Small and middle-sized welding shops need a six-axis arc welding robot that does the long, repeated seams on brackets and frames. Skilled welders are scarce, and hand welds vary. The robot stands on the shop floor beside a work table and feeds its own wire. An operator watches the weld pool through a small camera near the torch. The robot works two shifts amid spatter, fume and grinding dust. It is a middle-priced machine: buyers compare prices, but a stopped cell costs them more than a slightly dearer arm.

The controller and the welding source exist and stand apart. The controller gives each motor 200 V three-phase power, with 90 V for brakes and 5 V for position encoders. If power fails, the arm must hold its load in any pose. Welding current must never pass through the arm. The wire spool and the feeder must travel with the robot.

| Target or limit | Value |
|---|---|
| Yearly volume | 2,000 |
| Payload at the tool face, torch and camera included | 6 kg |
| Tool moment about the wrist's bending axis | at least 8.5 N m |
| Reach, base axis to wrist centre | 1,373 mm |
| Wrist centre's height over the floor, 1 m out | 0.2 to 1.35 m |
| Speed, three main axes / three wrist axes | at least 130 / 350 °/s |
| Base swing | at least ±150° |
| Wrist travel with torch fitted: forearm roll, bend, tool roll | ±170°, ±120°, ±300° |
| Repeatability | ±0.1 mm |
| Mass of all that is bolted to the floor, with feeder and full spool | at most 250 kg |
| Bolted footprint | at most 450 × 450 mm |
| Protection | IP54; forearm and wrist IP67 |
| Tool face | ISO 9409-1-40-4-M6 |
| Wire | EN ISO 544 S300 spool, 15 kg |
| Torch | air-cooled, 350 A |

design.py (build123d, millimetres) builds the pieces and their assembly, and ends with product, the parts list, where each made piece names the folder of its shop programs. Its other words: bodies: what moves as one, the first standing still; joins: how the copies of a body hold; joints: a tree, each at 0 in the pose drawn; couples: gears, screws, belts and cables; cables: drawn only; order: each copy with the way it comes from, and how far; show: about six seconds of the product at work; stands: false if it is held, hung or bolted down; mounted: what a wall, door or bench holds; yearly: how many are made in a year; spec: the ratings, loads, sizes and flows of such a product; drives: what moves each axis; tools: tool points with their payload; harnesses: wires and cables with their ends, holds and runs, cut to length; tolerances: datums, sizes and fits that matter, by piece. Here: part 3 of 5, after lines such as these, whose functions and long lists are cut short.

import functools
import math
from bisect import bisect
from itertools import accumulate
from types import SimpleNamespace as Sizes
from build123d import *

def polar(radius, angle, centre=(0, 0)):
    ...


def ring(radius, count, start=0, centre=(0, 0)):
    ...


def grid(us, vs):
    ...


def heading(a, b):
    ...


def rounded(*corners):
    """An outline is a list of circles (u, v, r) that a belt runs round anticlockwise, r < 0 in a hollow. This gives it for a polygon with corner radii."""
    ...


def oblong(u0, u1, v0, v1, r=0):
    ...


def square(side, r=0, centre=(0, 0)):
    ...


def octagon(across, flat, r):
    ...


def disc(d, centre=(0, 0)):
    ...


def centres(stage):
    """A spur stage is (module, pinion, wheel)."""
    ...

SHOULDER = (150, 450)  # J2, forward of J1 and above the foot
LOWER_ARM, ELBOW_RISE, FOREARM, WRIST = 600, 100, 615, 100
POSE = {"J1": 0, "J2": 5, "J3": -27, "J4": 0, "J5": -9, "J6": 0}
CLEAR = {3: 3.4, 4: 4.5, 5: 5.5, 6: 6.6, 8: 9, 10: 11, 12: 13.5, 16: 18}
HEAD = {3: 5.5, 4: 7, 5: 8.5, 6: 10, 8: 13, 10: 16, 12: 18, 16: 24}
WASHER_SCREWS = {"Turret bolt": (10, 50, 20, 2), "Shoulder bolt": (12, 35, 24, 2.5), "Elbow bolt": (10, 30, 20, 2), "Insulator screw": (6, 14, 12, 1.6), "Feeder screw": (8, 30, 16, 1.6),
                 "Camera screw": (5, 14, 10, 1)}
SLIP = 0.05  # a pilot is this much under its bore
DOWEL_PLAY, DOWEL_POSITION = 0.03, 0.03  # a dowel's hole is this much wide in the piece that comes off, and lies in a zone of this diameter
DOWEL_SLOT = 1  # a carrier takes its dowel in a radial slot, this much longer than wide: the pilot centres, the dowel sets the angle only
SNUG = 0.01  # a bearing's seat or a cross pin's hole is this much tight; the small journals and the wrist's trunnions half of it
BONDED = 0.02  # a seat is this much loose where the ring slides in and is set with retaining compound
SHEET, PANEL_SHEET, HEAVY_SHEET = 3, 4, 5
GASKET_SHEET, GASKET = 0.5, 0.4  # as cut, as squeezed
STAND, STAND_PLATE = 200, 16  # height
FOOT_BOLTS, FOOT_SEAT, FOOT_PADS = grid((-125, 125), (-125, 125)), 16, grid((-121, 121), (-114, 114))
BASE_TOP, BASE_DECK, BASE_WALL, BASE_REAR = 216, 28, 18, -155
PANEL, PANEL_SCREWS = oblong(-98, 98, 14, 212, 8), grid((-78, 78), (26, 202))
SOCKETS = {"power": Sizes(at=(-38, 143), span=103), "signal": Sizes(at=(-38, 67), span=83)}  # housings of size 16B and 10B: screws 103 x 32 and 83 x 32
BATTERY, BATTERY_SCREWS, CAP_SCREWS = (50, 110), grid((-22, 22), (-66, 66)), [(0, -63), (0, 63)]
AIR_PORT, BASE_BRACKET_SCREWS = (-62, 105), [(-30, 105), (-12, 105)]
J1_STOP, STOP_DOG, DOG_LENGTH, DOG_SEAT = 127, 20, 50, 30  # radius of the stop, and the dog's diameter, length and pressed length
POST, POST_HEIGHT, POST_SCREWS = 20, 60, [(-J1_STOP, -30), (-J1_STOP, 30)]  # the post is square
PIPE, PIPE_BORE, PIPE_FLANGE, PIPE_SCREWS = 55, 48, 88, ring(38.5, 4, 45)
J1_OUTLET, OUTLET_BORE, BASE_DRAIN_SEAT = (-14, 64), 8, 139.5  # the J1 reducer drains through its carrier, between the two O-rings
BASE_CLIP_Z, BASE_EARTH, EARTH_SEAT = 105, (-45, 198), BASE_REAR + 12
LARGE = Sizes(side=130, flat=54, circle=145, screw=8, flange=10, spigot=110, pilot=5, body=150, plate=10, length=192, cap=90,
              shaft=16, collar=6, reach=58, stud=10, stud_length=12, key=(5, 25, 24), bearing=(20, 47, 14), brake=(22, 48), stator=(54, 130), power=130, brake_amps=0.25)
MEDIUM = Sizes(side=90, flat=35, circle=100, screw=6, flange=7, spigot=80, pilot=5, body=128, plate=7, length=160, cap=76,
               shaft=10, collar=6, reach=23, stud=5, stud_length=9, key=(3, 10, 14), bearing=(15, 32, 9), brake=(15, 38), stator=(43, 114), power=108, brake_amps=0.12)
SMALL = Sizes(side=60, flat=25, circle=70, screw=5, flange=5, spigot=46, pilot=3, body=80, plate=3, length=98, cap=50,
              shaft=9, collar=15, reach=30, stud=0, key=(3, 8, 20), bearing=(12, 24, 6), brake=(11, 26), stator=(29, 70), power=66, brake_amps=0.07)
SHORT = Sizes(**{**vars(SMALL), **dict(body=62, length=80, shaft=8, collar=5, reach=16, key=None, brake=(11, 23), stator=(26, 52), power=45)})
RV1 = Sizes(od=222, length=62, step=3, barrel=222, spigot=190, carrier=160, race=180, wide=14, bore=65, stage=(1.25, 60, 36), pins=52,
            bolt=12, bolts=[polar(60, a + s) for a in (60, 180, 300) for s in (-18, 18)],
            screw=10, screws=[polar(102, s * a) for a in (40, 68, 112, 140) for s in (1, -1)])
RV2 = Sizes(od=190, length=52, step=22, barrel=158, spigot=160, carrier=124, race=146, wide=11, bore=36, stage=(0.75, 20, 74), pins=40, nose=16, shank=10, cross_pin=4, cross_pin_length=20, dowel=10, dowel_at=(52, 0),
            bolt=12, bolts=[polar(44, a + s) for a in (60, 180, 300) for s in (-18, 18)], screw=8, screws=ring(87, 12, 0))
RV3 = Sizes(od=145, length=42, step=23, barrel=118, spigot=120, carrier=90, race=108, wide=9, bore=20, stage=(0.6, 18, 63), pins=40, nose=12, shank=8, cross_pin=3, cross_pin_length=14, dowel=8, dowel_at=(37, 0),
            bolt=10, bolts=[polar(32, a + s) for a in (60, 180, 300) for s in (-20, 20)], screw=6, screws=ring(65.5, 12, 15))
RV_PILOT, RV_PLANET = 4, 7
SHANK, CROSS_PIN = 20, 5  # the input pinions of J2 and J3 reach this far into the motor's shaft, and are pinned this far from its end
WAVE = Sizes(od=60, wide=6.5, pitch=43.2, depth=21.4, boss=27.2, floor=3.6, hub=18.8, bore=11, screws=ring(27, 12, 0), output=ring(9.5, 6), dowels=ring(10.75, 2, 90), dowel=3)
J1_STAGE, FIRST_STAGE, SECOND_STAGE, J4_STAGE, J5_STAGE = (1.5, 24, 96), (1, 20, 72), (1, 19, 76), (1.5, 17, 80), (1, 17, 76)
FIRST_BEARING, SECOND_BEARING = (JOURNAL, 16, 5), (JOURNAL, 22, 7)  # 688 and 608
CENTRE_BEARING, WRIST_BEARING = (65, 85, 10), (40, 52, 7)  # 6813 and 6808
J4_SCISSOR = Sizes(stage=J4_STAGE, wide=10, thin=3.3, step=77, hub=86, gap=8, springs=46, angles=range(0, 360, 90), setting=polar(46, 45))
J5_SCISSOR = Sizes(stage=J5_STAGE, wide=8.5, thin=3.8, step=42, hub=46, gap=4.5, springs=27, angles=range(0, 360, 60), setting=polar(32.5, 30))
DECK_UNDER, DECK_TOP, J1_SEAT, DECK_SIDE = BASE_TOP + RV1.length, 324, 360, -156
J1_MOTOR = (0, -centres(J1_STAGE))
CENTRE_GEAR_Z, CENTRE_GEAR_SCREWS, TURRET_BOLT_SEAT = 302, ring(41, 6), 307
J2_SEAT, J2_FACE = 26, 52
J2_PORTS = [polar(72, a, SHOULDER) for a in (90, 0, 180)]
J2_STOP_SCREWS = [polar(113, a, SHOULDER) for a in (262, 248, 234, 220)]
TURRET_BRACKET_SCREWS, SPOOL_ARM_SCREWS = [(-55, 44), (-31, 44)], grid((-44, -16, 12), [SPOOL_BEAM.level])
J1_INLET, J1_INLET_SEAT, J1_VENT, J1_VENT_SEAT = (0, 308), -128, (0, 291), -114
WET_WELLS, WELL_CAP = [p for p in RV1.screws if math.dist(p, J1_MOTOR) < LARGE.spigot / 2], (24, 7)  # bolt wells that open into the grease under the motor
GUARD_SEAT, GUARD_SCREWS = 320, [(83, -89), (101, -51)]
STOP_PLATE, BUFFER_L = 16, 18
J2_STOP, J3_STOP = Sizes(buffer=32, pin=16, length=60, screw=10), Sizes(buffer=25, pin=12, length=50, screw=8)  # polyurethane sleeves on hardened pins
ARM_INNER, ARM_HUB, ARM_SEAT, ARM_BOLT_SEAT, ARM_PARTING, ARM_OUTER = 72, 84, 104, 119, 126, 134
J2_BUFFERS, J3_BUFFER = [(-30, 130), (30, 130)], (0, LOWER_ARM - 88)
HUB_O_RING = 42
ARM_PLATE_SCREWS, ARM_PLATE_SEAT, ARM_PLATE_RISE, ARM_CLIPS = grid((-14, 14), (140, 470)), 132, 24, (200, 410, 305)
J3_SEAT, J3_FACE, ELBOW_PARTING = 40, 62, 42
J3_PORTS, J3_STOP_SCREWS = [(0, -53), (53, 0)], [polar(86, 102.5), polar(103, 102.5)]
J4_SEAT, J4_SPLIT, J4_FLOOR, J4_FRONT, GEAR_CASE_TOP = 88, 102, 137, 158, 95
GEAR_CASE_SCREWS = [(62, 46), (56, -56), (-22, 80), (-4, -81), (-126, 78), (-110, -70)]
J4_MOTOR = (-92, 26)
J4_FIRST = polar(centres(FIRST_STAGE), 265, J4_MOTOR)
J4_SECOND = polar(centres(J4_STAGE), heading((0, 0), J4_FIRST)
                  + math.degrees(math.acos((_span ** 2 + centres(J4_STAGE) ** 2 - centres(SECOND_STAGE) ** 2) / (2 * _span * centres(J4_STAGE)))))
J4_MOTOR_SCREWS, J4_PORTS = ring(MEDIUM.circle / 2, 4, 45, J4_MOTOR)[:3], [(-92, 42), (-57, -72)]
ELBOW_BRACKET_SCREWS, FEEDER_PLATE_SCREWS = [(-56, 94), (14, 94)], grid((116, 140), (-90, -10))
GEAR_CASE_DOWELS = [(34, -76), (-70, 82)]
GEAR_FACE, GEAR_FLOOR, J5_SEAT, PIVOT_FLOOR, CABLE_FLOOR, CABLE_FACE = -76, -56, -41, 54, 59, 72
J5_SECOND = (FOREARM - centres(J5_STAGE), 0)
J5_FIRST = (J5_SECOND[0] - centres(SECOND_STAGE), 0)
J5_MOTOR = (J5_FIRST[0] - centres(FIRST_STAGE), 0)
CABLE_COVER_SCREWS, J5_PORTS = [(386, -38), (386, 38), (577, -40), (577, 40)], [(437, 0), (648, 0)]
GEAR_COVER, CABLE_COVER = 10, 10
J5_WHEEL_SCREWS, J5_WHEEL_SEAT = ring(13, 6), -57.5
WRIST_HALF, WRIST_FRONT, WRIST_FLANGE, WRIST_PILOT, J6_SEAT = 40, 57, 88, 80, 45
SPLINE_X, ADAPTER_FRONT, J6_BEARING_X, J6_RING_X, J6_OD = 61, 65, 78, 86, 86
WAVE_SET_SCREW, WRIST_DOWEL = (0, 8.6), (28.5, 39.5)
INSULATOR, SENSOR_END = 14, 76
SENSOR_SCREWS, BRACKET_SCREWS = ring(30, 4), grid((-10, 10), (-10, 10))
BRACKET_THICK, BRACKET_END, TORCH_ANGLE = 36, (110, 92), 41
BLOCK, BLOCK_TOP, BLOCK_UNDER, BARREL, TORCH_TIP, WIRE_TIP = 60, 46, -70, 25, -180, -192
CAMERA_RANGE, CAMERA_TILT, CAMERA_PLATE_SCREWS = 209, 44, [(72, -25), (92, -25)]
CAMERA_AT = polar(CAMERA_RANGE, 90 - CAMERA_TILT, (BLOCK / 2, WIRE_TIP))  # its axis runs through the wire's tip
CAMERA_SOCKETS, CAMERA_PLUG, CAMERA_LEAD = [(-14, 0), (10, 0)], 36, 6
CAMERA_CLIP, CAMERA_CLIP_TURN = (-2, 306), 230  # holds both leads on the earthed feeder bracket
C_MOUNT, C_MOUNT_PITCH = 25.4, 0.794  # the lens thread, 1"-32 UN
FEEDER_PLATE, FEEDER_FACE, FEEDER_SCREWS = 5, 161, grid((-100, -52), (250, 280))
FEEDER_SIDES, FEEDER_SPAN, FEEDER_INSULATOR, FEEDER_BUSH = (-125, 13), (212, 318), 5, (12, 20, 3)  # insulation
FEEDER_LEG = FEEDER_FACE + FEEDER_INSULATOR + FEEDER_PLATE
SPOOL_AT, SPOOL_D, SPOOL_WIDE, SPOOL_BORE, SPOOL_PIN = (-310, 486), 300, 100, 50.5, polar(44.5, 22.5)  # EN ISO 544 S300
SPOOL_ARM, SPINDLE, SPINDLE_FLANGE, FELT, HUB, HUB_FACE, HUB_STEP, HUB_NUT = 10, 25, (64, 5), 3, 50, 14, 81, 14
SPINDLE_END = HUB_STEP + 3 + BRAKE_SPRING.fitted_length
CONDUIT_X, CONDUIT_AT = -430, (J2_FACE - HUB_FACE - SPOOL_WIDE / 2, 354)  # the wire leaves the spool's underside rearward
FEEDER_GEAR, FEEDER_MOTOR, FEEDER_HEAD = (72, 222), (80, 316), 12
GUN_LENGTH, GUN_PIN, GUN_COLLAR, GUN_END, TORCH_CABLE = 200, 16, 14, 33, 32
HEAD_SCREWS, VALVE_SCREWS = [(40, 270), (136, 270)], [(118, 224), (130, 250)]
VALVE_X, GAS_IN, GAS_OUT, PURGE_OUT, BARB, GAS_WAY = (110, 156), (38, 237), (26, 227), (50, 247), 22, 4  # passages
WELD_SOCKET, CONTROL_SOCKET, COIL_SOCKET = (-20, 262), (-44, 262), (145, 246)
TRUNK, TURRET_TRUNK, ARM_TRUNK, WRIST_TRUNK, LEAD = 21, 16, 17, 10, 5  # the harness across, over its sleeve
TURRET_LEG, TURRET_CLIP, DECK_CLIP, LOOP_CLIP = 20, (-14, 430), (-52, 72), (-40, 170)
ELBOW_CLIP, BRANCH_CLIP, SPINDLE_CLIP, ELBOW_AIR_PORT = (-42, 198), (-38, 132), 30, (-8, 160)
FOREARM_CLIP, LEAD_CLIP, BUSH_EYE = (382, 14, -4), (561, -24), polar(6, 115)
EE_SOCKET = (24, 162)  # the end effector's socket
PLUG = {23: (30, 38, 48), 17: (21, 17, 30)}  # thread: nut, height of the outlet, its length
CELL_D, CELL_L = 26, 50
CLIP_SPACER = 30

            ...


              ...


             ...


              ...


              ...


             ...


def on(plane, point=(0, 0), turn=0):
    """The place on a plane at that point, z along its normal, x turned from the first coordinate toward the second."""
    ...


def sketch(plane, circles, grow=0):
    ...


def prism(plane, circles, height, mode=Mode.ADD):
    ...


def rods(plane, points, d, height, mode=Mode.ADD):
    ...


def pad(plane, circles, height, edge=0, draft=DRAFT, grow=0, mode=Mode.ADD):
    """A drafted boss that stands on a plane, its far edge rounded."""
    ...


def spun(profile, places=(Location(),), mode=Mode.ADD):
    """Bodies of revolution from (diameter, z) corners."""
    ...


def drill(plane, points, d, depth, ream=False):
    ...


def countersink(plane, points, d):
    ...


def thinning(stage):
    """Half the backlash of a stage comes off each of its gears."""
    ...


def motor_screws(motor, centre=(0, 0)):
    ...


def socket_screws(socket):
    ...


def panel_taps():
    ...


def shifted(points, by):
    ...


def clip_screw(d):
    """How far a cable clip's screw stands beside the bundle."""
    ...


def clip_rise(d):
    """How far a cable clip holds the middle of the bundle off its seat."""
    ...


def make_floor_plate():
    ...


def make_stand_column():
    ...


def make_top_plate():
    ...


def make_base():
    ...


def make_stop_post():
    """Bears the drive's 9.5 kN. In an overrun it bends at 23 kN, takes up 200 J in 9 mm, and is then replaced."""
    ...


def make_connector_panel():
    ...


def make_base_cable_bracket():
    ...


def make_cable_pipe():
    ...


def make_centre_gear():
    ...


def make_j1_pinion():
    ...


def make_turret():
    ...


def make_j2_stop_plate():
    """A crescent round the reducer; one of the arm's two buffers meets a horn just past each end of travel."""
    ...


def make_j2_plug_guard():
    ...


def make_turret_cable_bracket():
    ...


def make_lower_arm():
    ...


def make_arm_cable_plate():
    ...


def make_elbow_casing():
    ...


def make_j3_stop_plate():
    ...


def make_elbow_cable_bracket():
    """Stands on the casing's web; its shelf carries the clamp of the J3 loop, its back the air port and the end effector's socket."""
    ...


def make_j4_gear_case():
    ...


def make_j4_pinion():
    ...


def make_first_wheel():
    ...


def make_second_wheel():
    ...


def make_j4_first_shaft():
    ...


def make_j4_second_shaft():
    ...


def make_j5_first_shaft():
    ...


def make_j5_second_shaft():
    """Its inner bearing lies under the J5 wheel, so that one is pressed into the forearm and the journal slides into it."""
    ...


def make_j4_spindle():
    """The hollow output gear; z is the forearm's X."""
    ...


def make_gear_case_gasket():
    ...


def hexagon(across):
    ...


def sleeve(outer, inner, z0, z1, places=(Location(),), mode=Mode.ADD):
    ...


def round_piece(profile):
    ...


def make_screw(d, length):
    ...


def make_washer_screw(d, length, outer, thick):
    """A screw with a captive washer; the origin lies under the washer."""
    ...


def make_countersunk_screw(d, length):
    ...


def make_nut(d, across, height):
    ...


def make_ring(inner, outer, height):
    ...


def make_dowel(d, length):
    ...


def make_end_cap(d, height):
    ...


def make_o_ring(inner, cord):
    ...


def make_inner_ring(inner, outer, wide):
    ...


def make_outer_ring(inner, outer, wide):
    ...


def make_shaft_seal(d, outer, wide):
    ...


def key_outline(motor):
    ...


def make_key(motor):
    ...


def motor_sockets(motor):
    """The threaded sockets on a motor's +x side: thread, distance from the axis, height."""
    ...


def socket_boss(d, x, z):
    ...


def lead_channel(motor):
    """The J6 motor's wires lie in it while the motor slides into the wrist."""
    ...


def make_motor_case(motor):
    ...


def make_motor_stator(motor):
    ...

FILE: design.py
def make_motor_brake(motor):
    """Magnet body and pressure plates round the rotor's friction disc."""
    (z0, z1), d, hub = motor.brake, motor.side, motor.bearing[1] + 2
    return round_piece([(hub, z0), (0.84 * d, z0), (0.84 * d, z1), (hub, z1), (hub, z1 - 2.8), (0.72 * d, z1 - 2.8), (0.72 * d, z1 - 5.2), (hub, z1 - 5.2)])


def rotor_core(motor, nose):
    (z0, z1), brake = motor.stator, motor.brake[1]
    sleeve(motor.bearing[0], 0, -nose, motor.body + 2)
    sleeve(motor.side / 2, 0, z0 + (z1 - z0) / 6, z1 - (z1 - z0) / 6)  # magnets
    sleeve(0.7 * motor.side, 0, brake - 5, brake - 3)  # brake disc
    sleeve(0.55 * motor.cap, 0, motor.body + 2, motor.body + 4)  # code disc


def make_motor_rotor(motor):
    with BuildPart() as rotor:
        rotor_core(motor, motor.collar)
        sleeve(motor.shaft, 0, -motor.reach + 0.2, -motor.collar)
        if motor.stud:
            sleeve(motor.stud, 0, -motor.reach - motor.stud_length, -motor.reach + 0.2)
        if motor.key:
            prism(front(motor.shaft / 2 - 0.6 * motor.key[0]), key_outline(motor), motor.key[0], Mode.SUBTRACT)
        else:
            sleeve(3, 0, -motor.reach, -motor.reach + 10, mode=Mode.SUBTRACT)
    return rotor.part


def cross_hole(rv):
    """Reamed through shaft and shank together, tight on the hardened pin."""
    rods(front(-SHANK), [(0, CROSS_PIN - rv.nose)], rv.cross_pin - SNUG, 2 * SHANK, Mode.SUBTRACT)


def make_bored_rotor(motor, rv):
    """Its shaft ends short of the planets and takes the shank of the input pinion."""
    with BuildPart() as rotor:
        rotor_core(motor, rv.nose)
        sleeve(rv.shank, 0, -rv.nose, SHANK + 1 - rv.nose, mode=Mode.SUBTRACT)
        cross_hole(rv)
    return rotor.part


def make_motor_bearing(motor):
    inner, outer, wide = motor.bearing
    return make_ring(inner + SLIP, outer, wide)


def make_encoder_cap(motor):
    low, a, f = motor.body + motor.plate, motor.cap / 2, motor.cap / 3
    with BuildPart() as cap:
        pad(top(motor.body), octagon(motor.side, motor.flat, 3), motor.plate, 1.5)
        if motor is LARGE:
            prism(top(low), rounded(*[(*polar(math.hypot(*p), heading((0, 0), p) + turn), 3) for turn in (0, 90, 180, 270) for p in ((a, f), (f + 2, f + 2), (f, a))]), 9)
        pad(top(low), octagon(motor.cap - 1, 0.48 * motor.cap, 4), motor.length - low, 2.5)
        sleeve(0.8 * motor.cap, 0, motor.body, motor.length - 3, mode=Mode.SUBTRACT)
        if motor.stud:
            socket_boss(*motor_sockets(motor)["encoder"])
            heads = ring(motor.cap / 2 + (5 if motor is LARGE else 2.4), 4, 45)  # the cap's own screws
            rods(top(low - 2), heads, motor.side / 18, 5)
            extrude([sketch(top(low + 1), shifted(hexagon(motor.side / 40), p)) for p in heads], amount=2, dir=(0, 0, 1), mode=Mode.SUBTRACT)
        elif motor is SMALL:
            prism(front(motor.cap / 2 - 3), oblong(-7, 7, motor.length - 12, motor.length - 4), 3, Mode.SUBTRACT)  # latching socket
        else:
            lead_channel(motor)
    return cap.part


def make_encoder_board(motor):
    with BuildPart() as board:
        sleeve(0.8 * motor.cap, 0, motor.body + 6, motor.body + 7.6)
        for centre in ring(motor.cap / 5, 3):
            prism(top(motor.body + 7.6), square(motor.cap / 6, 0, centre), 2)
    return board.part


def make_plug(d):
    nut, height, length = PLUG[d]
    with BuildPart() as plug:
        spun([(d, 0), (nut - 1, 0), (nut, 1), (nut, 0.5 * height), (d + 2, 0.5 * height), (d + 2, height + d / 4), (d - 3, height + d / 2 + 0.5), (0, height + d / 2 + 0.5), (0, 7.5), (d, 7.5)])
        spun([(0, 0), (d - 2, 0), (d - 2, 0.6 * length), (d + 2, 0.6 * length), (d + 2, 0.85 * length), (d - 5, length), (0, length)], [on(front(0), (0, height))])
    return plug.part


def rv_ratio(rv):
    """Turns of the input gear for one of the carrier, both against the case."""
    return 1 + rv.pins * rv.stage[2] / rv.stage[1]


def rv_pin(rv):
    return rv.race / 36


def make_rv_case(rv):
    pins, far = rv.race - 5, rv.length - rv.wide - 2
    with BuildPart() as case:
        sleeve(rv.barrel, rv.race, 3, rv.length)
        sleeve(rv.od, rv.race, rv.step, rv.length)
        sleeve(rv.spigot - SLIP, rv.race, rv.length, rv.length + RV_PILOT)
        sleeve(rv.race, pins, 3 + rv.wide, far)
        rods(top(3 + rv.wide), ring(pins / 2 - 0.3, rv.pins, 2), rv_pin(rv), far - 3 - rv.wide)
        if rv is RV1:
            rods(under(rv.length), rv.screws, rv.screw, 22, Mode.SUBTRACT)
            sleeve(rv.od, rv.od - 2, 49, 50, mode=Mode.SUBTRACT)
        else:
            rods(top(rv.step), rv.screws, CLEAR[rv.screw], rv.length, Mode.SUBTRACT)
            rods(top(rv.step), rv.screws, HEAD[rv.screw] + 0.6, rv.screw + 0.5, Mode.SUBTRACT)
    return case.part


def make_rv_carrier(rv):
    with BuildPart() as carrier:
        sleeve(rv.carrier, rv.bore, 0, 3 + rv.wide)
        rods(top(3), rv.bolts, 1.6 * rv.bolt, rv.length - 6)
        sleeve(rv.carrier, rv.bore, rv.length - rv.wide - 2, rv.length)
        rods(top(4), ring(centres(rv.stage), 3), 1.2 * rv.bolt, rv.length, Mode.SUBTRACT)
        if rv is RV1:
            rods(top(0), rv.bolts, CLEAR[rv.bolt], rv.length, Mode.SUBTRACT)
            rods(top(0), PIPE_SCREWS, 4, 9, Mode.SUBTRACT)
            rods(top(0), ring(math.hypot(*J1_OUTLET), 3, heading((0, 0), J1_OUTLET)), OUTLET_BORE, 3 + rv.wide, Mode.SUBTRACT)  # grease ways
            for d in (99.5, 149.5):
                sleeve(d + 4.8, d - 0.8, 0, 1.6, mode=Mode.SUBTRACT)
            _, outer, wide = CENTRE_BEARING
            sleeve(outer + BONDED, 0, rv.length - wide, rv.length, mode=Mode.SUBTRACT)
            sleeve(outer - 6, 0, rv.length - wide - 1.5, rv.length, mode=Mode.SUBTRACT)
        else:
            rods(top(0), rv.bolts, rv.bolt, 22, Mode.SUBTRACT)
            prism(top(0), shifted([(way * DOWEL_SLOT / 2, 0, (rv.dowel + DOWEL_PLAY) / 2) for way in (-1, 1)], rv.dowel_at), rv.dowel + 1, Mode.SUBTRACT)
    return carrier.part


def rv_disc(rv):
    return (rv.length - 2 * rv.wide - 8) / 2


def make_rv_disc(rv):
    """A lobed disc, drawn central and just clear of the ring pins"""
    d = rv.race - 6 - rv_pin(rv)
    with BuildPart() as lobed:
        with BuildSketch():
            Circle(d / 2)
            Circle(rv.bore / 2 + 2, mode=Mode.SUBTRACT)
            with PolarLocations(d / 2 + rv_pin(rv) / 4, rv.pins - 1, 3):
                Circle(0.7 * rv_pin(rv), mode=Mode.SUBTRACT)
            with Locations(*rv.bolts):
                Circle(0.8 * rv.bolt + 1.5, mode=Mode.SUBTRACT)
            with PolarLocations(centres(rv.stage), 3):
                Circle(0.85 * rv.bolt, mode=Mode.SUBTRACT)
        extrude(amount=rv_disc(rv))
    return lobed.part


def make_rv_crankshaft(rv):
    journal, cam, planet, near, far = 1.2 * rv.bolt, 1.7 * rv.bolt, rv.stage[0] * rv.stage[2] - 0.2, rv.wide + 3.5, rv.length - rv.wide - 2.5
    return round_piece([(0, 4), (journal, 4), (journal, near), (cam, near), (cam, far), (journal, far), (journal, rv.length + 2), (planet, rv.length + 2), (planet, rv.length + 2 + RV_PLANET), (0, rv.length + 2 + RV_PLANET)])


def make_rv_bearing(rv):
    return make_ring(rv.carrier + SLIP, rv.race, rv.wide)


def make_hollow_input_gear():
    """Stands on the bearing in the reducer's carrier."""
    face, sun, journal, foot = CENTRE_GEAR_Z - BASE_TOP, RV1.stage[0] * RV1.stage[1], CENTRE_BEARING[0] - BONDED, RV1.length - CENTRE_BEARING[2]
    with BuildPart() as gear:
        spun([(58, foot), (journal - 1, foot), (journal, foot + 0.5), (journal, RV1.length), (70, RV1.length), (70, RV1.length + 1.5), (sun, RV1.length + 1.5), (sun, face - 11),
              (96, face - 11), (96, face), (62, face), (62, face - 2.2), (58, face - 2.2)])
        rods(under(face), CENTRE_GEAR_SCREWS, 5, 11, Mode.SUBTRACT)
    return gear.part


def make_input_gear(rv):
    with BuildPart() as gear:
        sleeve(rv.stage[0] * rv.stage[1], 0, -rv.nose - RV_PLANET - 2, -rv.nose)
        sleeve(rv.shank - SNUG, 0, -rv.nose, SHANK - rv.nose)
        cross_hole(rv)
    return gear.part


def make_circular_spline():
    with BuildPart() as spline:
        sleeve(WAVE.od, WAVE.pitch + 0.1, 0, WAVE.wide)
        rods(top(0), WAVE.screws, 3.5, WAVE.wide, Mode.SUBTRACT)
    return spline.part


def make_flexspline():
    d, low = WAVE.pitch - 0.3, -WAVE.depth
    with BuildPart() as cup:
        spun([(WAVE.bore, low), (WAVE.boss, low), (WAVE.boss, low + 0.3), (d - 4, low + 0.3), (d - 0.5, low + 2), (d - 0.5, -0.5), (d, 0), (d, WAVE.wide), (d - 1.6, WAVE.wide),
              (d - 1.6, low + 2.3), (d - 4.6, low + 0.8), (WAVE.boss, low + 0.8), (WAVE.boss, low + WAVE.floor), (WAVE.bore, low + WAVE.floor)])
        rods(top(low), WAVE.output, 3.5, WAVE.floor, Mode.SUBTRACT)
        rods(top(low), WAVE.dowels, WAVE.dowel + SLIP, WAVE.floor, Mode.SUBTRACT)
    return cup.part


def make_wave_generator():
    """The cam and its bearing are drawn round, without their oval"""
    with BuildPart() as generator:
        spun([(SHORT.shaft, 0), (41, 0), (41, 6.2), (38, 6.2), (38, 4), (33, 4), (33, 6.2), (WAVE.hub, 6.2), (WAVE.hub, 11), (SHORT.shaft, 11)])
        for side in (front, left):
            rods(side(0), [WAVE_SET_SCREW], 3, 10, Mode.SUBTRACT)
    return generator.part


def make_grease_nipple():
    with BuildPart() as nipple:
        spun([(0, -5.5), (6, -5.5), (6, 3), (4.6, 5), (6.5, 7.5), (6.5, 8.5), (3.5, 10.5), (0, 10.5)])
        prism(top(0), hexagon(7), 3)
    return nipple.part


def make_buffer(stop):
    return round_piece([(stop.pin - 0.4, 0), (stop.buffer, 0), (stop.buffer, BUFFER_L - 1), (stop.buffer - 2, BUFFER_L), (stop.pin - 0.4, BUFFER_L)])


def make_clip(d):
    """A rubber-lined P-clip; the bundle runs along y and the screw is at +x."""
    with BuildPart() as clip:
        prism(top(0), oblong(0, clip_screw(d) + 6, -6, 6, 1), 1.6)
        rods(left(-7), [(0, clip_rise(d))], d + 4.4, 14)
        rods(left(-7), [(0, clip_rise(d))], d, 14, Mode.SUBTRACT)
        rods(top(0), [(clip_screw(d), 0)], 5.3, 2, Mode.SUBTRACT)
    return clip.part


def make_panel_socket(size):
    a = size.span / 2
    with BuildPart() as socket:
        prism(top(0), oblong(-a - 5, a + 5, -21.5, 21.5, 4), 4)
        prism(top(4), oblong(5 - a, a - 5, -21, 21, 4), 25)
        prism(top(14), oblong(8 - a, a - 8, -18, 18, 2), 15, Mode.SUBTRACT)
        prism(top(-12), oblong(9.5 - a, a - 9.5, -17, 17, 2), 45)
        rods(top(0), socket_screws(size), CLEAR[4], 4, Mode.SUBTRACT)
        for y in (-26, 21):  # locking levers
            prism(left(y), rounded((12 - a, 14, 2), (20 - a, 14, 2), (20 - a, 32, 2), (a - 20, 32, 2), (a - 20, 14, 2), (a - 12, 14, 2), (a - 12, 41, 3), (12 - a, 41, 3)), 5)
    return socket.part


def make_ee_socket():
    with BuildPart() as socket:
        prism(top(0), hexagon(24), 3)
        spun([(0, -10), (20, -10), (20, 0), (17, 0), (17, 10), (0, 10)])
    return socket.part


def make_conduit_socket():
    with BuildPart() as socket:
        prism(top(0), hexagon(24), 8)
        spun([(0, -10), (20, -10), (20, 26), (16, 30), (0, 30)])
        spun([(0, -10), (14, -10), (4, 2), (4, 12), (11, 12), (11, 30), (0, 30)], mode=Mode.SUBTRACT)
    return socket.part


def make_battery_box():
    with BuildPart() as box:
        prism(top(0), oblong(-30, 30, -71, 71, 4), 8)
        prism(under(0), oblong(-28, 28, -56.5, 56.5, 2), 21)
        prism(under(8), oblong(-CELL_D - 0.4, CELL_D + 0.4, -CELL_L, CELL_L), CELL_D + 0.3, Mode.SUBTRACT)
        rods(top(0), BATTERY_SCREWS, CLEAR[4], 8, Mode.SUBTRACT)
        rods(top(4), BATTERY_SCREWS, 8, 4, Mode.SUBTRACT)
        rods(top(0), CAP_SCREWS, 4, 8, Mode.SUBTRACT)
    return box.part


def make_battery_cap():
    with BuildPart() as cap:
        pad(top(0), rounded(*[(x * s, y * s, 4) for s in (1, -1) for x, y in ((30, -54), (30, 54), (9, 71), (-9, 71))]), 6, 2)
        drill(top(6), CAP_SCREWS, CLEAR[4], 7)
        countersink(top(6), CAP_SCREWS, 9)
    return cap.part


def make_cell():
    return round_piece([(0, 0), (CELL_D, 0), (CELL_D, CELL_L - 1.5), (7, CELL_L - 1.5), (7, CELL_L), (0, CELL_L)])


def make_air_union():
    with BuildPart() as union:
        prism(top(0), hexagon(24), 14)
        spun([(0, 0), (20, 0), (20, -10), (13, -10), (13, -20), (0, -20)])
        spun([(0, 14), (16.662, 14), (16.662, 3), (4, 2), (4, -20), (0, -20)], mode=Mode.SUBTRACT)  # ISO 7 Rc 3/8
    return union.part


GUN = Pos(150, 46, 312) * Rot(0, 0, 22) * on(front(0))
GUN_SCREW = GUN * on(left(20), (0, -7))
GUN_BARB, HOOD_BARB = on(front(20), (0, GUN_COLLAR / 2)), on(left(23), (0, 71))
VALVE_BARBS = [on(rear(VALVE_X[0]), GAS_IN), on(front(VALVE_X[1]), GAS_OUT), on(front(VALVE_X[1]), PURGE_OUT)]


def make_feeder_body():
    with BuildPart() as body:
        prism(left(-154), oblong(30, FEEDER_FACE, *FEEDER_SPAN, 8), 154 + FEEDER_HEAD)
        pad(right(-152), [(*FEEDER_GEAR, 68), (FEEDER_MOTOR[0], 270, 50)], 46, 8)
        pad(right(-190), disc(96, FEEDER_GEAR), 13, 3)
        spun([(0, 0), (88, 0), (94, 3), (94, 92), (99, 92), (99, 102), (92, 106), (0, 106)], [on(right(-100), FEEDER_MOTOR)])
        pad(top(310), oblong(48, 118, -96, -30, 8), 48, 5)  # tachometer and terminal box
        rods(right(-190), ring(57, 5, 162, FEEDER_GEAR)[:4], 9, 12)
        rods(rear(30), [WELD_SOCKET], 24, 14)
        rods(rear(30), [CONTROL_SOCKET], 16, 14)
        rods(rear(FEEDER_FACE), FEEDER_SCREWS, 8, 18, Mode.SUBTRACT)
        rods(right(FEEDER_HEAD), HEAD_SCREWS + VALVE_SCREWS, 5, 14, Mode.SUBTRACT)
    return body.part


def make_feeder_head():
    with BuildPart() as head:
        pad(left(FEEDER_HEAD), oblong(26, 146, 262, 358, 12), 26, 3)
        for centre in grid((62, 108), (291, 333)):  # drive and idle rolls
            spun([(0, 0), (40, 0), (40, 8), (37, 10), (40, 12), (40, 20), (16, 20), (16, 28), (0, 28)], [on(left(36), centre)])
        sleeve(40, 0, -16, 0, [GUN])
        sleeve(GUN_PIN, 0, -14, 0, [GUN], Mode.SUBTRACT)
        sleeve(8, 0, -16, 0, [GUN_SCREW], Mode.SUBTRACT)
        rods(rear(38), [(44, 312)], 18, 30)  # wire inlet
        prism(front(72), rounded((14, 350, 1), (22, 350, 1), (22, 386, 2), (58, 376, 2), (58, 346, 1), (66, 346, 1), (66, 384, 3), (2, 402, 3), (2, 362, 1), (14, 362, 1)), 22)  # idle arm
        spun([(0, 0), (24, 0), (24, 44), (9, 48), (9, 108), (14, 110), (14, 120), (0, 120)], [on(top(318), (82, -9))])  # tension screw
        prism(front(77), [(-9, 428, 5), (63, 414, 6)], 10)
        rods(left(FEEDER_HEAD), HEAD_SCREWS, CLEAR[5], 26, Mode.SUBTRACT)
    return head.part


def make_gas_valve():
    """Drawn open, without its plunger"""
    with BuildPart() as valve:
        pad(left(FEEDER_HEAD), oblong(*VALVE_X, 216, 258, 5), 50, 3)
        spun([(0, -4), (15, -4), (15, 10), (10, 10), (10, BARB), (0, BARB)], VALVE_BARBS)
        rods(left(FEEDER_HEAD + 50), [COIL_SOCKET], 12, 8)
        sleeve(GAS_WAY, 0, -24, BARB, VALVE_BARBS, Mode.SUBTRACT)
        prism(front(sum(VALVE_X) / 2 - 3), [(*GAS_OUT, 3), (*PURGE_OUT, 3)], 6, Mode.SUBTRACT)
        rods(left(FEEDER_HEAD), VALVE_SCREWS, CLEAR[5], 50, Mode.SUBTRACT)
    return valve.part


def make_gun_connector():
    """The gas comes in by the barb on its collar and goes on down the torch cable."""
    with BuildPart() as pin:
        spun([(0, -13.5), (GUN_PIN - SLIP, -13.5), (GUN_PIN - SLIP, 0), (40, 0), (40, GUN_COLLAR), (24, GUN_COLLAR), (24, 23), (28, 23), (24, GUN_END), (8, GUN_END), (8, 3), (0, 3)])
        sleeve(9, 0, -2, BARB, [GUN_BARB])
        sleeve(GAS_WAY, 0, -20, BARB, [GUN_BARB], Mode.SUBTRACT)
    return pin.part


def make_cable_support():
    """The rubber boot that lets the torch cable bend away from the feeder."""
    return round_piece([(24, GUN_COLLAR), (50, GUN_COLLAR), (56, 26), (80, 36), (82, 58), (70, 64), (72, 110), (78, 116), (76, 165), (62, 186), (42, GUN_LENGTH), (TORCH_CABLE, GUN_LENGTH),
                        (TORCH_CABLE, 180), (52, 180), (58, 60), (40, GUN_END), (24, GUN_END), (28, 23), (24, 23)])


HANDLE, HANDLE_LENGTH = Pos(0, 0, BLOCK_TOP + 22) * Rot(20, -8, 0), 78


def make_torch_body():
    with BuildPart() as body:
        spun([(0, BLOCK_UNDER - 4), (BARREL - SLIP, BLOCK_UNDER - 4), (BARREL - SLIP, BLOCK_TOP), (48, BLOCK_TOP), (48, BLOCK_TOP + 24), (40, BLOCK_TOP + 32), (0, BLOCK_TOP + 32)])
        spun([(0, 0), (42, 0), (44, 40), (38, HANDLE_LENGTH), (0, HANDLE_LENGTH)], [HANDLE])
        sleeve(8, 0, BLOCK_UNDER - 4, BLOCK_TOP + 26, mode=Mode.SUBTRACT)  # way for gas and wire
        sleeve(6, 0, 0, HANDLE_LENGTH, [HANDLE], Mode.SUBTRACT)
    return body.part


def make_gas_nozzle():
    z = BLOCK_UNDER - 4
    return round_piece([(14, z), (22, z), (22, z - 38), (20, z - 39), (23, z - 40), (23, TORCH_TIP + 14), (19, TORCH_TIP), (16, TORCH_TIP), (18, z - 40), (14, z - 40)])


def make_contact_tip():
    """With its holder, whose cross holes let the gas into the nozzle."""
    z = BLOCK_UNDER - 4
    with BuildPart() as holder:
        spun([(0, z - 58), (8, z - 58), (8, z), (14, z), (14, z - 66), (8, z - 72), (8, TORCH_TIP + 6), (4, TORCH_TIP), (1.2, TORCH_TIP), (1.2, WIRE_TIP), (0, WIRE_TIP)])
        for side in (front(-8), left(-8)):
            rods(side, [(0, z - 52)], GAS_WAY, 16, Mode.SUBTRACT)
    return holder.part


def make_shock_sensor():
    length = SENSOR_END - INSULATOR
    with BuildPart() as sensor:
        spun([(0, 0), (74, 0), (74, 6), (50, 6), (50, 32), *[(42 + 7 * (k % 2), 34 + 3 * k) for k in range(7)], (44, 53), (44, length), (0, length)])
        rods(top(0), SENSOR_SCREWS, CLEAR[5], 6, Mode.SUBTRACT)
        rods(under(length), BRACKET_SCREWS, 5, 14, Mode.SUBTRACT)
    return sensor.part


def make_camera():
    with BuildPart() as camera:
        prism(top(-30), oblong(-33, 33, -28, 36, 4), 60)
        fillet(camera.edges().group_by(Axis.Z)[-1], 3)
        rods(left(36), CAMERA_SOCKETS, 12, 7)
        rods(top(-30), [(0, -14), (0, 14)], 5, 10, Mode.SUBTRACT)
        rods(left(-28), [(0, 0)], C_MOUNT, 6, Mode.SUBTRACT)
    return camera.part


def make_camera_plug():
    return round_piece([(12, 0), (15, 0), (15, 10), (13, 11), (14, 12), (14, 22), (10, 25), (8, CAMERA_PLUG), (0, CAMERA_PLUG), (0, 7.5), (12, 7.5)])


def make_lens():
    """Gas from the barb on its hood sweeps the window."""
    with BuildPart() as lens:
        spun([(0, -4), (C_MOUNT, -4), (C_MOUNT, 0), (40, 0), (40, 6), (50, 8), (50, 30), (47, 31), (52, 34), (52, 62), (46, 64), (46, 74), (40, 74), (38, 68), (0, 68)])
        sleeve(4, 0, -1, 8, [HOOD_BARB])
        sleeve(2, 0, -6, 8, [HOOD_BARB], Mode.SUBTRACT)
    return lens.part


def make_spool():
    with BuildPart() as spool:
        spun([(SPOOL_BORE, 0), (SPOOL_D, 0), (SPOOL_D, 5), (190, 5), (190, SPOOL_WIDE - 5), (SPOOL_D, SPOOL_WIDE - 5), (SPOOL_D, SPOOL_WIDE), (SPOOL_BORE, SPOOL_WIDE)])
        extrude([sketch(top(0), [(*polar(53, a), 9), (*polar(80, a - 12), 8), (*polar(80, a + 12), 8)]) for a in range(0, 360, 45)], amount=SPOOL_WIDE, dir=(0, 0, 1), mode=Mode.SUBTRACT)
        rods(top(0), [SPOOL_PIN], 10, 20, Mode.SUBTRACT)
    return spool.part


def make_spool_hub():
    """A step in its bore lies just under the brake's washer, which keeps it on when the turret stops hard."""
    back, step, end = SPINDLE_FLANGE[1] + FELT - 0.1, SPINDLE_END - 0.5, HUB_FACE + SPOOL_WIDE + HUB_NUT
    with BuildPart() as hub:
        spun([(SPINDLE, back), (110, back), (110, HUB_FACE), (HUB, HUB_FACE), (HUB, end - 1), (HUB - 2, end), (36, end), (36, step), (30.6, step), (30.6, HUB_STEP), (SPINDLE, HUB_STEP)])
        rods(top(HUB_FACE), [SPOOL_PIN], 9.5, 14)
    return hub.part


def make_hub_nut():
    with BuildPart() as nut:
        prism(top(0), [(*polar(r, 60 * k + a), c) for k in range(6) for r, a, c in ((33, 0, 8), (46, 30, -12))], HUB_NUT)
        Hole(HUB / 2)
    return nut.part


# ================================================================ places
BASE = Pos(0, 0, STAND) * Rot(0, 0, -90)
TURRET = BASE * Rot(0, 0, POSE["J1"])
LIMB = TURRET * Pos(SHOULDER[0], 0, SHOULDER[1]) * Rot(0, POSE["J2"], 0)
ELBOW = LIMB * Pos(0, 0, LOWER_ARM) * Rot(0, -POSE["J3"], 0)
CASE = ELBOW * Pos(0, 0, ELBOW_RISE)
FORE = CASE * Rot(POSE["J4"], 0, 0)
HAND = FORE * Pos(FOREARM, 0, 0) * Rot(0, -POSE["J5"], 0)
ROLL = HAND * Rot(POSE["J6"], 0, 0)
TOOL = ROLL * Pos(WRIST, 0, 0)
HOLDER = TOOL * Pos(*BRACKET_END, 0) * Rot(0, -TORCH_ANGLE, 0)
TORCH = HOLDER * Pos(0, BLOCK / 2, 0)
CAMERA = HOLDER * on(front(0), CAMERA_AT, -CAMERA_TILT)
SPOOL = TURRET * on(right(J2_FACE), SPOOL_AT)
PANEL_FACE = rear(BASE_REAR - PANEL_SHEET)
BATTERY_BOX = BASE * on(PANEL_FACE, BATTERY)


def at(frame, plane, points=((0, 0),), turn=0):
    return [frame * on(plane, p, turn) for p in points]


def up(z):
    return Pos(0, 0, z)


def in_mesh(stage, wheel, pinion, tooth=0):
    """How far a pinion is turned to mesh with a wheel that has a tooth at that angle."""
    way = heading(wheel, pinion)
    return way + 180 + 180 / stage[1] + (way - tooth) * stage[2] / stage[1]


def play(stage):
    """The angle that a wheel can turn against its pinion, which its scissor wheel takes up."""
    return math.degrees(4 * thinning(stage) / (stage[0] * stage[2]))


MOTORS = dict(zip(range(1, 7), (LARGE, LARGE, MEDIUM, MEDIUM, SMALL, SHORT)))
MOUNTS = {1: (TURRET, top(J1_SEAT), J1_MOTOR, 180, in_mesh(J1_STAGE, (0, 0), J1_MOTOR)),  # frame, seat, centre, way of the sockets, way of the key
          2: (TURRET, right(J2_SEAT), SHOULDER, -90, 0),
          3: (ELBOW, right(J3_SEAT), (0, 0), 180, 0),
          4: (CASE, rear(J4_SEAT), J4_MOTOR, -90, in_mesh(FIRST_STAGE, J4_FIRST, J4_MOTOR)),
          5: (FORE, left(J5_SEAT), J5_MOTOR, 180, in_mesh(FIRST_STAGE, J5_FIRST, J5_MOTOR)),
          6: (HAND, rear(J6_SEAT), (0, 0), 0, 0)}
MOTOR = {k: frame * on(seat, centre, turn) for k, (frame, seat, centre, turn, _) in MOUNTS.items()}
ROTOR = {k: frame * on(seat, centre, turn) for k, (frame, seat, centre, _, turn) in MOUNTS.items()}
SHAFT = {k: ROTOR[k] * on(under(-MOTORS[k].collar)) for k in MOUNTS}
SHAFT_END = {k: ROTOR[k] * on(under(-MOTORS[k].reach)) for k in MOUNTS}
REDUCER = {1: BASE * up(BASE_TOP), 2: LIMB * on(right(ARM_SEAT)), 3: LIMB * on(right(ARM_SEAT), (0, LOWER_ARM))}
RV_CASE = {1: TURRET * up(BASE_TOP), 2: TURRET * on(right(ARM_SEAT), SHOULDER), 3: ELBOW * on(right(ARM_SEAT))}
REDUCERS = {1: RV1, 2: RV2, 3: RV3}
OUTLETS = {23: [(1, "power", -90), (2, "power", -125)],
           17: [(1, "encoder", 180), (1, "brake", 150), (2, "encoder", 180), (2, "brake", 135), (3, "power", -125), (3, "encoder", -140), (4, "power", 180), (4, "encoder", 180)]}


def plug_place(k, name, turn):
    _, x, z = motor_sockets(MOTORS[k])[name]
    return MOTOR[k] * on(front(x), (0, z), turn)


def motor_bearings(*axes):
    return [MOTOR[k] * up(z) for k in axes for z in (2, MOTORS[k].body - MOTORS[k].bearing[2])]


def motor_bolts(*axes):
    return [place for k in axes for place in at(MOTOR[k], top(MOTORS[k].flange), motor_screws(MOTORS[k]))]


def rv_discs(k):
    return [REDUCER[k] * up(REDUCERS[k].wide + 4 + n * (rv_disc(REDUCERS[k]) + 1)) for n in (0, 1)]


def rv_bearings(k):
    return [RV_CASE[k] * up(z) for z in (3, REDUCERS[k].length - REDUCERS[k].wide - 2)]


def rv_seat(rv):
    return under(rv.step + rv.screw + 0.5)


def each(places, piece):
    return [place * piece for place in places]


FIRST_BEARINGS, SECOND_BEARINGS = [[CASE * on(rear(J4_SPLIT), j4), CASE * on(front(J4_FLOOR), j4), FORE * on(left(GEAR_FLOOR), j5), FORE * on(right(GEAR_FACE - GASKET), j5)]
                                   for j4, j5 in ((J4_FIRST, J5_FIRST), (J4_SECOND, J5_SECOND))]
UPPER_BEARING, LOWER_BEARING = TURRET * up(CENTRE_GEAR_Z + 13), BASE * up(DECK_UNDER - CENTRE_BEARING[2])
SPLIT_WHEELS = [(FORE * on(front(J4_FLOOR - J4_SCISSOR.gap)), J4_SCISSOR), (HAND * on(left(GEAR_FLOOR - J5_SCISSOR.gap)), J5_SCISSOR)]
SCISSORS = [place * Rot(0, 0, play(scissor.stage)) for place, scissor in SPLIT_WHEELS]
J2_PINS, J3_PIN = at(LIMB, right(ARM_INNER), J2_BUFFERS), LIMB * on(right(ARM_HUB), J3_BUFFER)
EE_PLUG, CONDUIT_SOCKET = ELBOW * on(left(J3_SEAT + 3), EE_SOCKET, 20), TURRET * on(rear(CONDUIT_X), CONDUIT_AT)
LENS = CAMERA * on(right(-28), turn=180)
CAMERA_PLUGS, LEADS_CLIP = at(CAMERA, left(36), CAMERA_SOCKETS), ELBOW * on(front(FEEDER_LEG), CAMERA_CLIP, CAMERA_CLIP_TURN)
WRIST_BEARINGS = at(FORE, left(GEAR_FLOOR), [(FOREARM, 0)]) + at(FORE, right(PIVOT_FLOOR), [(FOREARM, 0)])

GEAR_LID, CABLE_LID = FORE * on(right(GEAR_FACE - GASKET)), FORE * on(left(CABLE_FACE))
# New grease passes right through each reducer: at J1 from the turret down to the base, at J2 and J3 from the lower arm to the motor's side. The turret's rear screw vents J1.
NIPPLES = [TURRET * on(right(J1_INLET_SEAT), J1_INLET), *at(LIMB, left(ARM_BOLT_SEAT), [(0, 0), (0, LOWER_ARM)]), CASE * on(front(J4_FRONT), J4_PORTS[0]), GEAR_LID * on(top(GEAR_COVER - 1.5), J5_PORTS[0])]
DRAINS = [TURRET * on(rear(J1_VENT_SEAT), J1_VENT), *at(TURRET, right(J2_SEAT), J2_PORTS), *at(ELBOW, right(J3_SEAT), J3_PORTS),
          CASE * on(front(J4_FRONT), J4_PORTS[1]), GEAR_LID * on(top(GEAR_COVER - 1.5), J5_PORTS[1])]
CLIPS = {TRUNK: [BASE * on(right(clip_rise(TRUNK)), (0, BASE_CLIP_Z)), TURRET * on(right(TURRET_LEG), TURRET_CLIP, 180)],
         ARM_TRUNK: [TURRET * on(under(J1_SEAT), LOOP_CLIP, 90), *at(LIMB, left(ARM_OUTER + ARM_PLATE_RISE), [(0, z) for z in ARM_CLIPS[:2]]),
                     ELBOW * on(top(ELBOW_CLIP[1] - clip_rise(ARM_TRUNK)), (ELBOW_CLIP[0], 60)), LIMB * on(left(ARM_OUTER + ARM_PLATE_RISE), (0, ARM_CLIPS[2]))],
         WRIST_TRUNK: [ELBOW * on(right(J3_SEAT - SHEET - CLIP_SPACER), (SPINDLE_CLIP, ELBOW_RISE), 90), FORE * on(right(FOREARM_CLIP[1] + clip_rise(WRIST_TRUNK)), FOREARM_CLIP[::2], 90),
                       ELBOW * on(right(J3_SEAT - SHEET), BRANCH_CLIP)],
         TURRET_TRUNK: [TURRET * on(top(J1_SEAT + HEAVY_SHEET), DECK_CLIP)],
         LEAD: [FORE * on(left(CABLE_FLOOR), LEAD_CLIP, 90)]}
CLIP_SCREWS = [place * Pos(clip_screw(d), 0, 1.6) for d, places in CLIPS.items() for place in places]
SPACER_SCREW = CLIP_SCREWS.pop(7)
CLINCH_NUTS = at(BASE, front(BASE_REAR + SHEET), BASE_BRACKET_SCREWS) + [CLIP_SCREWS[k] * on(under(-1.6 - SHEET)) for k in (0, 3, 4, 6, 5, 8, 7)]
J5_WHEEL_SEATS = at(HAND, right(J5_WHEEL_SEAT), J5_WHEEL_SCREWS)
WAVE_PLACE = HAND * on(rear(SPLINE_X))
AIR_UNIONS = [BASE * on(PANEL_FACE, AIR_PORT), ELBOW * on(left(J3_SEAT), ELBOW_AIR_PORT)]

if __name__ == "__main__":
    assembly = Compound(children=[
        BASE * up(-STAND) * make_floor_plate(),  # Floor plate-1
        BASE * up(STAND_PLATE - STAND) * make_stand_column(),  # Stand column-1
        BASE * up(-STAND_PLATE) * make_top_plate(),  # Top plate-1
        BASE * make_base(),  # Base-1
        *each(at(BASE, top(FOOT_SEAT), FOOT_BOLTS), make_ring(17, 30, 3)),  # Foot washer
        *each(at(BASE, top(FOOT_SEAT + 3), FOOT_BOLTS), make_screw(16, 35)),  # Foot bolt
        BASE * on(front(BASE_REAR - PANEL_SHEET)) * make_connector_panel(),  # Connector panel-1
        *each(at(BASE, PANEL_FACE, PANEL_SCREWS), make_screw(8, 16)),  # Panel screw
        BASE * on(PANEL_FACE, SOCKETS["power"].at) * make_panel_socket(SOCKETS["power"]),  # Power socket-1
        BASE * on(PANEL_FACE, SOCKETS["signal"].at) * make_panel_socket(SOCKETS["signal"]),  # Signal socket-1
        *each(at(BASE, PANEL_FACE.offset(4), panel_taps()), make_screw(4, 8)),  # Socket screw
        BATTERY_BOX * make_battery_box(),  # Battery box-1
        *each([BATTERY_BOX * on(side(y), (way * (CELL_D / 2 + 0.2), 7.7 - CELL_D / 2)) for side, way in ((left, 1), (right, -1)) for y in (0, -way * CELL_L)], make_cell()),  # Backup cell
        BATTERY_BOX * up(8) * make_battery_cap(),  # Battery cap-1
        *each(at(BATTERY_BOX, top(14), CAP_SCREWS), make_countersunk_screw(4, 12)),  # Battery cap screw
        BASE * make_base_cable_bracket(),  # Base cable bracket-1
        *each(at(BASE, PANEL_FACE, BASE_BRACKET_SCREWS), make_screw(5, 10)),  # Base bracket screw
        BASE * on(rear(EARTH_SEAT - 2.2), BASE_EARTH) * make_screw(5, 10),  # Earth screw-1
        *each(AIR_UNIONS, make_air_union()),  # Air union
        *each([p * up(-grip - 3) for p, grip in zip([*AIR_UNIONS, EE_PLUG, CONDUIT_SOCKET], (PANEL_SHEET, SHEET, SHEET + 3, SHEET))], make_nut(20, 24, 3)),  # Union nut
        BASE * on(front(-J1_STOP - POST / 2), (0, BASE_TOP)) * make_stop_post(),  # Stop post-1
        *each(at(BASE, top(BASE_TOP + POST), POST_SCREWS), make_screw(10, 40)),  # Stop post screw
        BASE * up(BASE_TOP) * make_cable_pipe(),  # Cable pipe-1
        BASE * up(BASE_TOP + 7) * make_o_ring(59.4, 3.1),  # Pipe O ring-1
        *each(at(BASE, under(BASE_TOP - 4), PIPE_SCREWS), make_screw(4, 10)),  # Pipe screw
        BASE * up(BASE_TOP + 0.8) * make_o_ring(99.5, 2),  # Inner base O ring-1
        BASE * up(BASE_TOP + 0.8) * make_o_ring(149.5, 2),  # Outer base O ring-1
        RV_CASE[1] * make_rv_case(RV1),  # J1 reducer case-1
        *each(rv_bearings(1), make_rv_bearing(RV1)),  # J1 main bearing
        REDUCER[1] * make_rv_carrier(RV1),  # J1 reducer carrier-1
        *each(rv_discs(1), make_rv_disc(RV1)),  # J1 cycloid disc
        *each(at(REDUCER[1], top(0), ring(centres(RV1.stage), 3)), make_rv_crankshaft(RV1)),  # J1 crankshaft
        RV_CASE[1] * make_hollow_input_gear(),  # J1 input gear-1
        RV_CASE[1] * up(RV1.length + RV_PILOT + 0.8) * make_o_ring(RV1.spigot - 4, 2),  # J1 reducer O ring-1
        *each(at(BASE, top(DECK_UNDER), RV1.bolts), make_screw(12, 80)),  # J1 reducer bolt
        TURRET * up(CENTRE_GEAR_Z) * make_centre_gear(),  # Centre gear-1
        *each(at(TURRET, top(CENTRE_GEAR_Z + 5.5), CENTRE_GEAR_SCREWS), make_screw(5, 16)),  # Centre gear screw
        UPPER_BEARING * make_inner_ring(*CENTRE_BEARING),  # Centre bearing inner ring-1
        UPPER_BEARING * make_outer_ring(*CENTRE_BEARING),  # Centre bearing outer ring-1
        LOWER_BEARING * make_inner_ring(*CENTRE_BEARING),  # J1 input bearing inner ring-1
        LOWER_BEARING * make_outer_ring(*CENTRE_BEARING),  # J1 input bearing outer ring-1
        TURRET * on(under(CENTRE_GEAR_Z + 33)) * make_shaft_seal(PIPE, 72, 8),  # Pipe seal-1
        TURRET * make_turret(),  # Turret-1
        *each(at(TURRET, top(TURRET_BOLT_SEAT), RV1.screws), make_washer_screw(*WASHER_SCREWS["Turret bolt"])),  # Turret bolt
        *each(at(TURRET, under(J1_SEAT - LARGE.pilot - 2.5), WET_WELLS), make_end_cap(*WELL_CAP)),  # Well cap
        TURRET * on(under(DECK_UNDER + DOG_SEAT), (J1_STOP, 0)) * make_dowel(STOP_DOG, DOG_LENGTH),  # Stop dog-1
        *each([MOTOR[1], MOTOR[2]], make_motor_case(LARGE)),  # Large motor case
        *each([MOTOR[1], MOTOR[2]], make_motor_stator(LARGE)),  # Large motor stator
        *each([MOTOR[1], MOTOR[2]], make_motor_brake(LARGE)),  # Large motor brake
        *each([MOTOR[1], MOTOR[2]], make_encoder_cap(LARGE)),  # Large motor encoder cap
        *each([MOTOR[1], MOTOR[2]], make_encoder_board(LARGE)),  # Large motor encoder board
        *each(motor_bearings(1, 2), make_motor_bearing(LARGE)),  # Large motor bearing
        ROTOR[1] * make_motor_rotor(LARGE),  # Large motor rotor-1
        ROTOR[1] * make_key(LARGE),  # Large motor key-1
        SHAFT_END[1] * make_ring(10.2, 18.1, 2.2),  # Large shaft washer-1
        SHAFT_END[1] * up(2.2) * make_nut(10, 16, 8.4),  # Large shaft nut-1
        *each([MOTOR[k] * up(-LARGE.pilot - 1.25) for k in (1, 2)], make_o_ring(104.4, 3.1)),  # Large motor O ring
        *each(motor_bolts(1, 2), make_screw(8, 20)),  # Large motor screw
        SHAFT[1] * make_j1_pinion(),  # J1 pinion-1
        RV_CASE[2] * make_rv_case(RV2),  # J2 reducer case-1
        *each(rv_bearings(2), make_rv_bearing(RV2)),  # J2 main bearing
        REDUCER[2] * make_rv_carrier(RV2),  # J2 reducer carrier-1
        *each(rv_discs(2), make_rv_disc(RV2)),  # J2 cycloid disc
        *each(at(REDUCER[2], top(0), ring(centres(RV2.stage), 3)), make_rv_crankshaft(RV2)),  # J2 crankshaft
        ROTOR[2] * make_bored_rotor(LARGE, RV2),  # J2 motor rotor-1
        ROTOR[2] * make_input_gear(RV2),  # J2 input gear-1
        ROTOR[2] * on(front(-RV2.cross_pin_length / 2), (0, CROSS_PIN - RV2.nose)) * make_dowel(RV2.cross_pin, RV2.cross_pin_length),  # J2 cross pin-1
        RV_CASE[2] * up(RV2.length + RV_PILOT + 0.8) * make_o_ring(RV2.spigot - 4, 2),  # J2 reducer O ring-1
        *each(at(RV_CASE[2], rv_seat(RV2), RV2.screws), make_screw(8, 35)),  # J2 reducer screw
        TURRET * on(right(J2_FACE + STOP_PLATE)) * make_j2_stop_plate(),  # J2 stop plate-1
        *each(at(TURRET, left(J2_FACE + STOP_PLATE - J2_STOP.screw), J2_STOP_SCREWS), make_screw(J2_STOP.screw, 25)),  # J2 stop screw
        TURRET * make_j2_plug_guard(),  # J2 plug guard-1
        *each(at(TURRET, top(GUARD_SEAT + SHEET), GUARD_SCREWS), make_screw(6, 12)),  # Guard screw
        TURRET * make_turret_cable_bracket(),  # Turret cable bracket-1
        LIMB * make_lower_arm(),  # Lower arm-1
        *each(at(LIMB, left(ARM_SEAT + 0.8), [(0, 0), (0, LOWER_ARM)]), make_o_ring(HUB_O_RING, 2)),  # Hub O ring
        *each(at(LIMB, left(ARM_BOLT_SEAT), RV2.bolts), make_washer_screw(*WASHER_SCREWS["Shoulder bolt"])),  # Shoulder bolt
        *each(at(LIMB, left(ARM_BOLT_SEAT), shifted(RV3.bolts, (0, LOWER_ARM))), make_washer_screw(*WASHER_SCREWS["Elbow bolt"])),  # Elbow bolt
        REDUCER[2] * Pos(*RV2.dowel_at, RV2.dowel - 24) * make_dowel(RV2.dowel, 24),  # Shoulder dowel-1
        REDUCER[3] * Pos(*RV3.dowel_at, RV3.dowel - 20) * make_dowel(RV3.dowel, 20),  # Elbow dowel-1
        *each([p * up(BUFFER_L - J2_STOP.length) for p in J2_PINS], make_dowel(J2_STOP.pin, J2_STOP.length)),  # J2 stop pin
        *each(J2_PINS, make_buffer(J2_STOP)),  # J2 buffer
        J3_PIN * up(BUFFER_L - J3_STOP.length) * make_dowel(J3_STOP.pin, J3_STOP.length),  # J3 stop pin-1
        J3_PIN * make_buffer(J3_STOP),  # J3 buffer-1
        LIMB * make_arm_cable_plate(),  # Arm cable plate-1
        *each(at(LIMB, left(ARM_PLATE_SEAT + SHEET), ARM_PLATE_SCREWS), make_screw(6, 10)),  # Cable plate screw
        *each(at(TURRET, top(J1_SEAT + HEAVY_SHEET), TURRET_BRACKET_SCREWS) + at(ELBOW, right(J3_SEAT - SHEET), ELBOW_BRACKET_SCREWS), make_screw(6, 12)),  # Bracket screw
        RV_CASE[3] * make_rv_case(RV3),  # J3 reducer case-1
        *each(rv_bearings(3), make_rv_bearing(RV3)),  # J3 main bearing
        REDUCER[3] * make_rv_carrier(RV3),  # J3 reducer carrier-1
        *each(rv_discs(3), make_rv_disc(RV3)),  # J3 cycloid disc
        *each(at(REDUCER[3], top(0), ring(centres(RV3.stage), 3)), make_rv_crankshaft(RV3)),  # J3 crankshaft
        ROTOR[3] * make_bored_rotor(MEDIUM, RV3),  # J3 motor rotor-1
        ROTOR[3] * make_input_gear(RV3),  # J3 input gear-1
        ROTOR[3] * on(front(-RV3.cross_pin_length / 2), (0, CROSS_PIN - RV3.nose)) * make_dowel(RV3.cross_pin, RV3.cross_pin_length),  # J3 cross pin-1
        RV_CASE[3] * up(RV3.length + RV_PILOT + 0.8) * make_o_ring(RV3.spigot - 4, 2),  # J3 reducer O ring-1
        *each(at(RV_CASE[3], rv_seat(RV3), RV3.screws), make_screw(6, 25)),  # J3 reducer screw
        ELBOW * make_elbow_casing(),  # Elbow casing-1
        ELBOW * on(right(J3_FACE + STOP_PLATE)) * make_j3_stop_plate(),  # J3 stop plate-1
        *each(at(ELBOW, left(J3_FACE + STOP_PLATE - J3_STOP.screw), J3_STOP_SCREWS), make_screw(J3_STOP.screw, 20)),  # J3 stop screw
        ELBOW * make_elbow_cable_bracket(),  # Elbow cable bracket-1
        EE_PLUG * up(-3) * make_ee_socket(),  # End effector socket-1
        *each([MOTOR[3], MOTOR[4]], make_motor_case(MEDIUM)),  # Medium motor case
        *each([MOTOR[3], MOTOR[4]], make_motor_stator(MEDIUM)),  # Medium motor stator
        *each([MOTOR[3], MOTOR[4]], make_motor_brake(MEDIUM)),  # Medium motor brake
        *each([MOTOR[3], MOTOR[4]], make_encoder_cap(MEDIUM)),  # Medium motor encoder cap
        *each([MOTOR[3], MOTOR[4]], make_encoder_board(MEDIUM)),  # Medium motor encoder board
        *each(motor_bearings(3, 4), make_motor_bearing(MEDIUM)),  # Medium motor bearing
        ROTOR[4] * make_motor_rotor(MEDIUM),  # Medium motor rotor-1
        ROTOR[4] * make_key(MEDIUM),  # Medium motor key-1
        SHAFT_END[4] * make_ring(5.3, 15, 1.2),  # Medium shaft washer-1
        *each([SHAFT_END[4] * up(1.2), BASE * on(rear(EARTH_SEAT - 1), BASE_EARTH)], make_ring(5.1, 9.2, 1.2)),  # Lock washer
        SHAFT_END[4] * up(2.4) * make_nut(5, 8, 4.7),  # Medium shaft nut-1
        *each([MOTOR[k] * up(-MEDIUM.pilot - 1.25) for k in (3, 4)], make_o_ring(74.4, 3.1)),  # Medium motor O ring
        *each(motor_bolts(3) + at(CASE, rear(J4_SEAT - MEDIUM.flange), J4_MOTOR_SCREWS), make_screw(6, 14)),  # Medium motor screw
        SHAFT[4] * make_j4_pinion(),  # J4 pinion-1
        CASE * on(front(J4_SPLIT - 0.1)) * make_gear_case_gasket(),  # Gear case gasket-1
        CASE * make_j4_gear_case(),  # J4 gear case-1
        *each(at(CASE, front(J4_FRONT), GEAR_CASE_SCREWS), make_screw(6, 70)),  # Gear case screw
        *each(at(CASE, front(J4_SPLIT - 8), GEAR_CASE_DOWELS), make_dowel(6, 16)),  # Gear case dowel
        CASE * on(front(J4_SPLIT), J4_FIRST, in_mesh(SECOND_STAGE, J4_SECOND, J4_FIRST)) * make_j4_first_shaft(),  # J4 first shaft-1
        CASE * on(front(J4_SPLIT), J4_SECOND, in_mesh(J4_STAGE, (0, 0), J4_SECOND, play(J4_STAGE) / 2)) * make_j4_second_shaft(),  # J4 second shaft-1
        FORE * on(right(GEAR_FLOOR), J5_FIRST, in_mesh(SECOND_STAGE, J5_SECOND, J5_FIRST)) * make_j5_first_shaft(),  # J5 first shaft-1
        FORE * on(right(GEAR_FLOOR), J5_SECOND, in_mesh(J5_STAGE, (FOREARM, 0), J5_SECOND, POSE["J5"] - play(J5_STAGE) / 2)) * make_j5_second_shaft(),  # J5 second shaft-1
        *each([CASE * on(front(J4_SPLIT + 1), J4_FIRST), FORE * on(right(GEAR_FLOOR - 1), J5_FIRST)], make_first_wheel()),  # First wheel
        *each([CASE * on(front(J4_SPLIT + 9.5), J4_SECOND), FORE * on(right(GEAR_FLOOR - 13.7), J5_SECOND)], make_second_wheel()),  # Second wheel
        *each(FIRST_BEARINGS, make_inner_ring(*FIRST_BEARING)),  # First bearing inner ring
        *each(FIRST_BEARINGS, make_outer_ring(*FIRST_BEARING)),  # First bearing outer ring
        *each(SECOND_BEARINGS, make_inner_ring(*SECOND_BEARING)),  # Second bearing inner ring
        *each(SECOND_BEARINGS, make_outer_ring(*SECOND_BEARING)),  # Second bearing outer ring
        FORE * on(front(0)) * make_j4_spindle(),  # J4 spindle-1
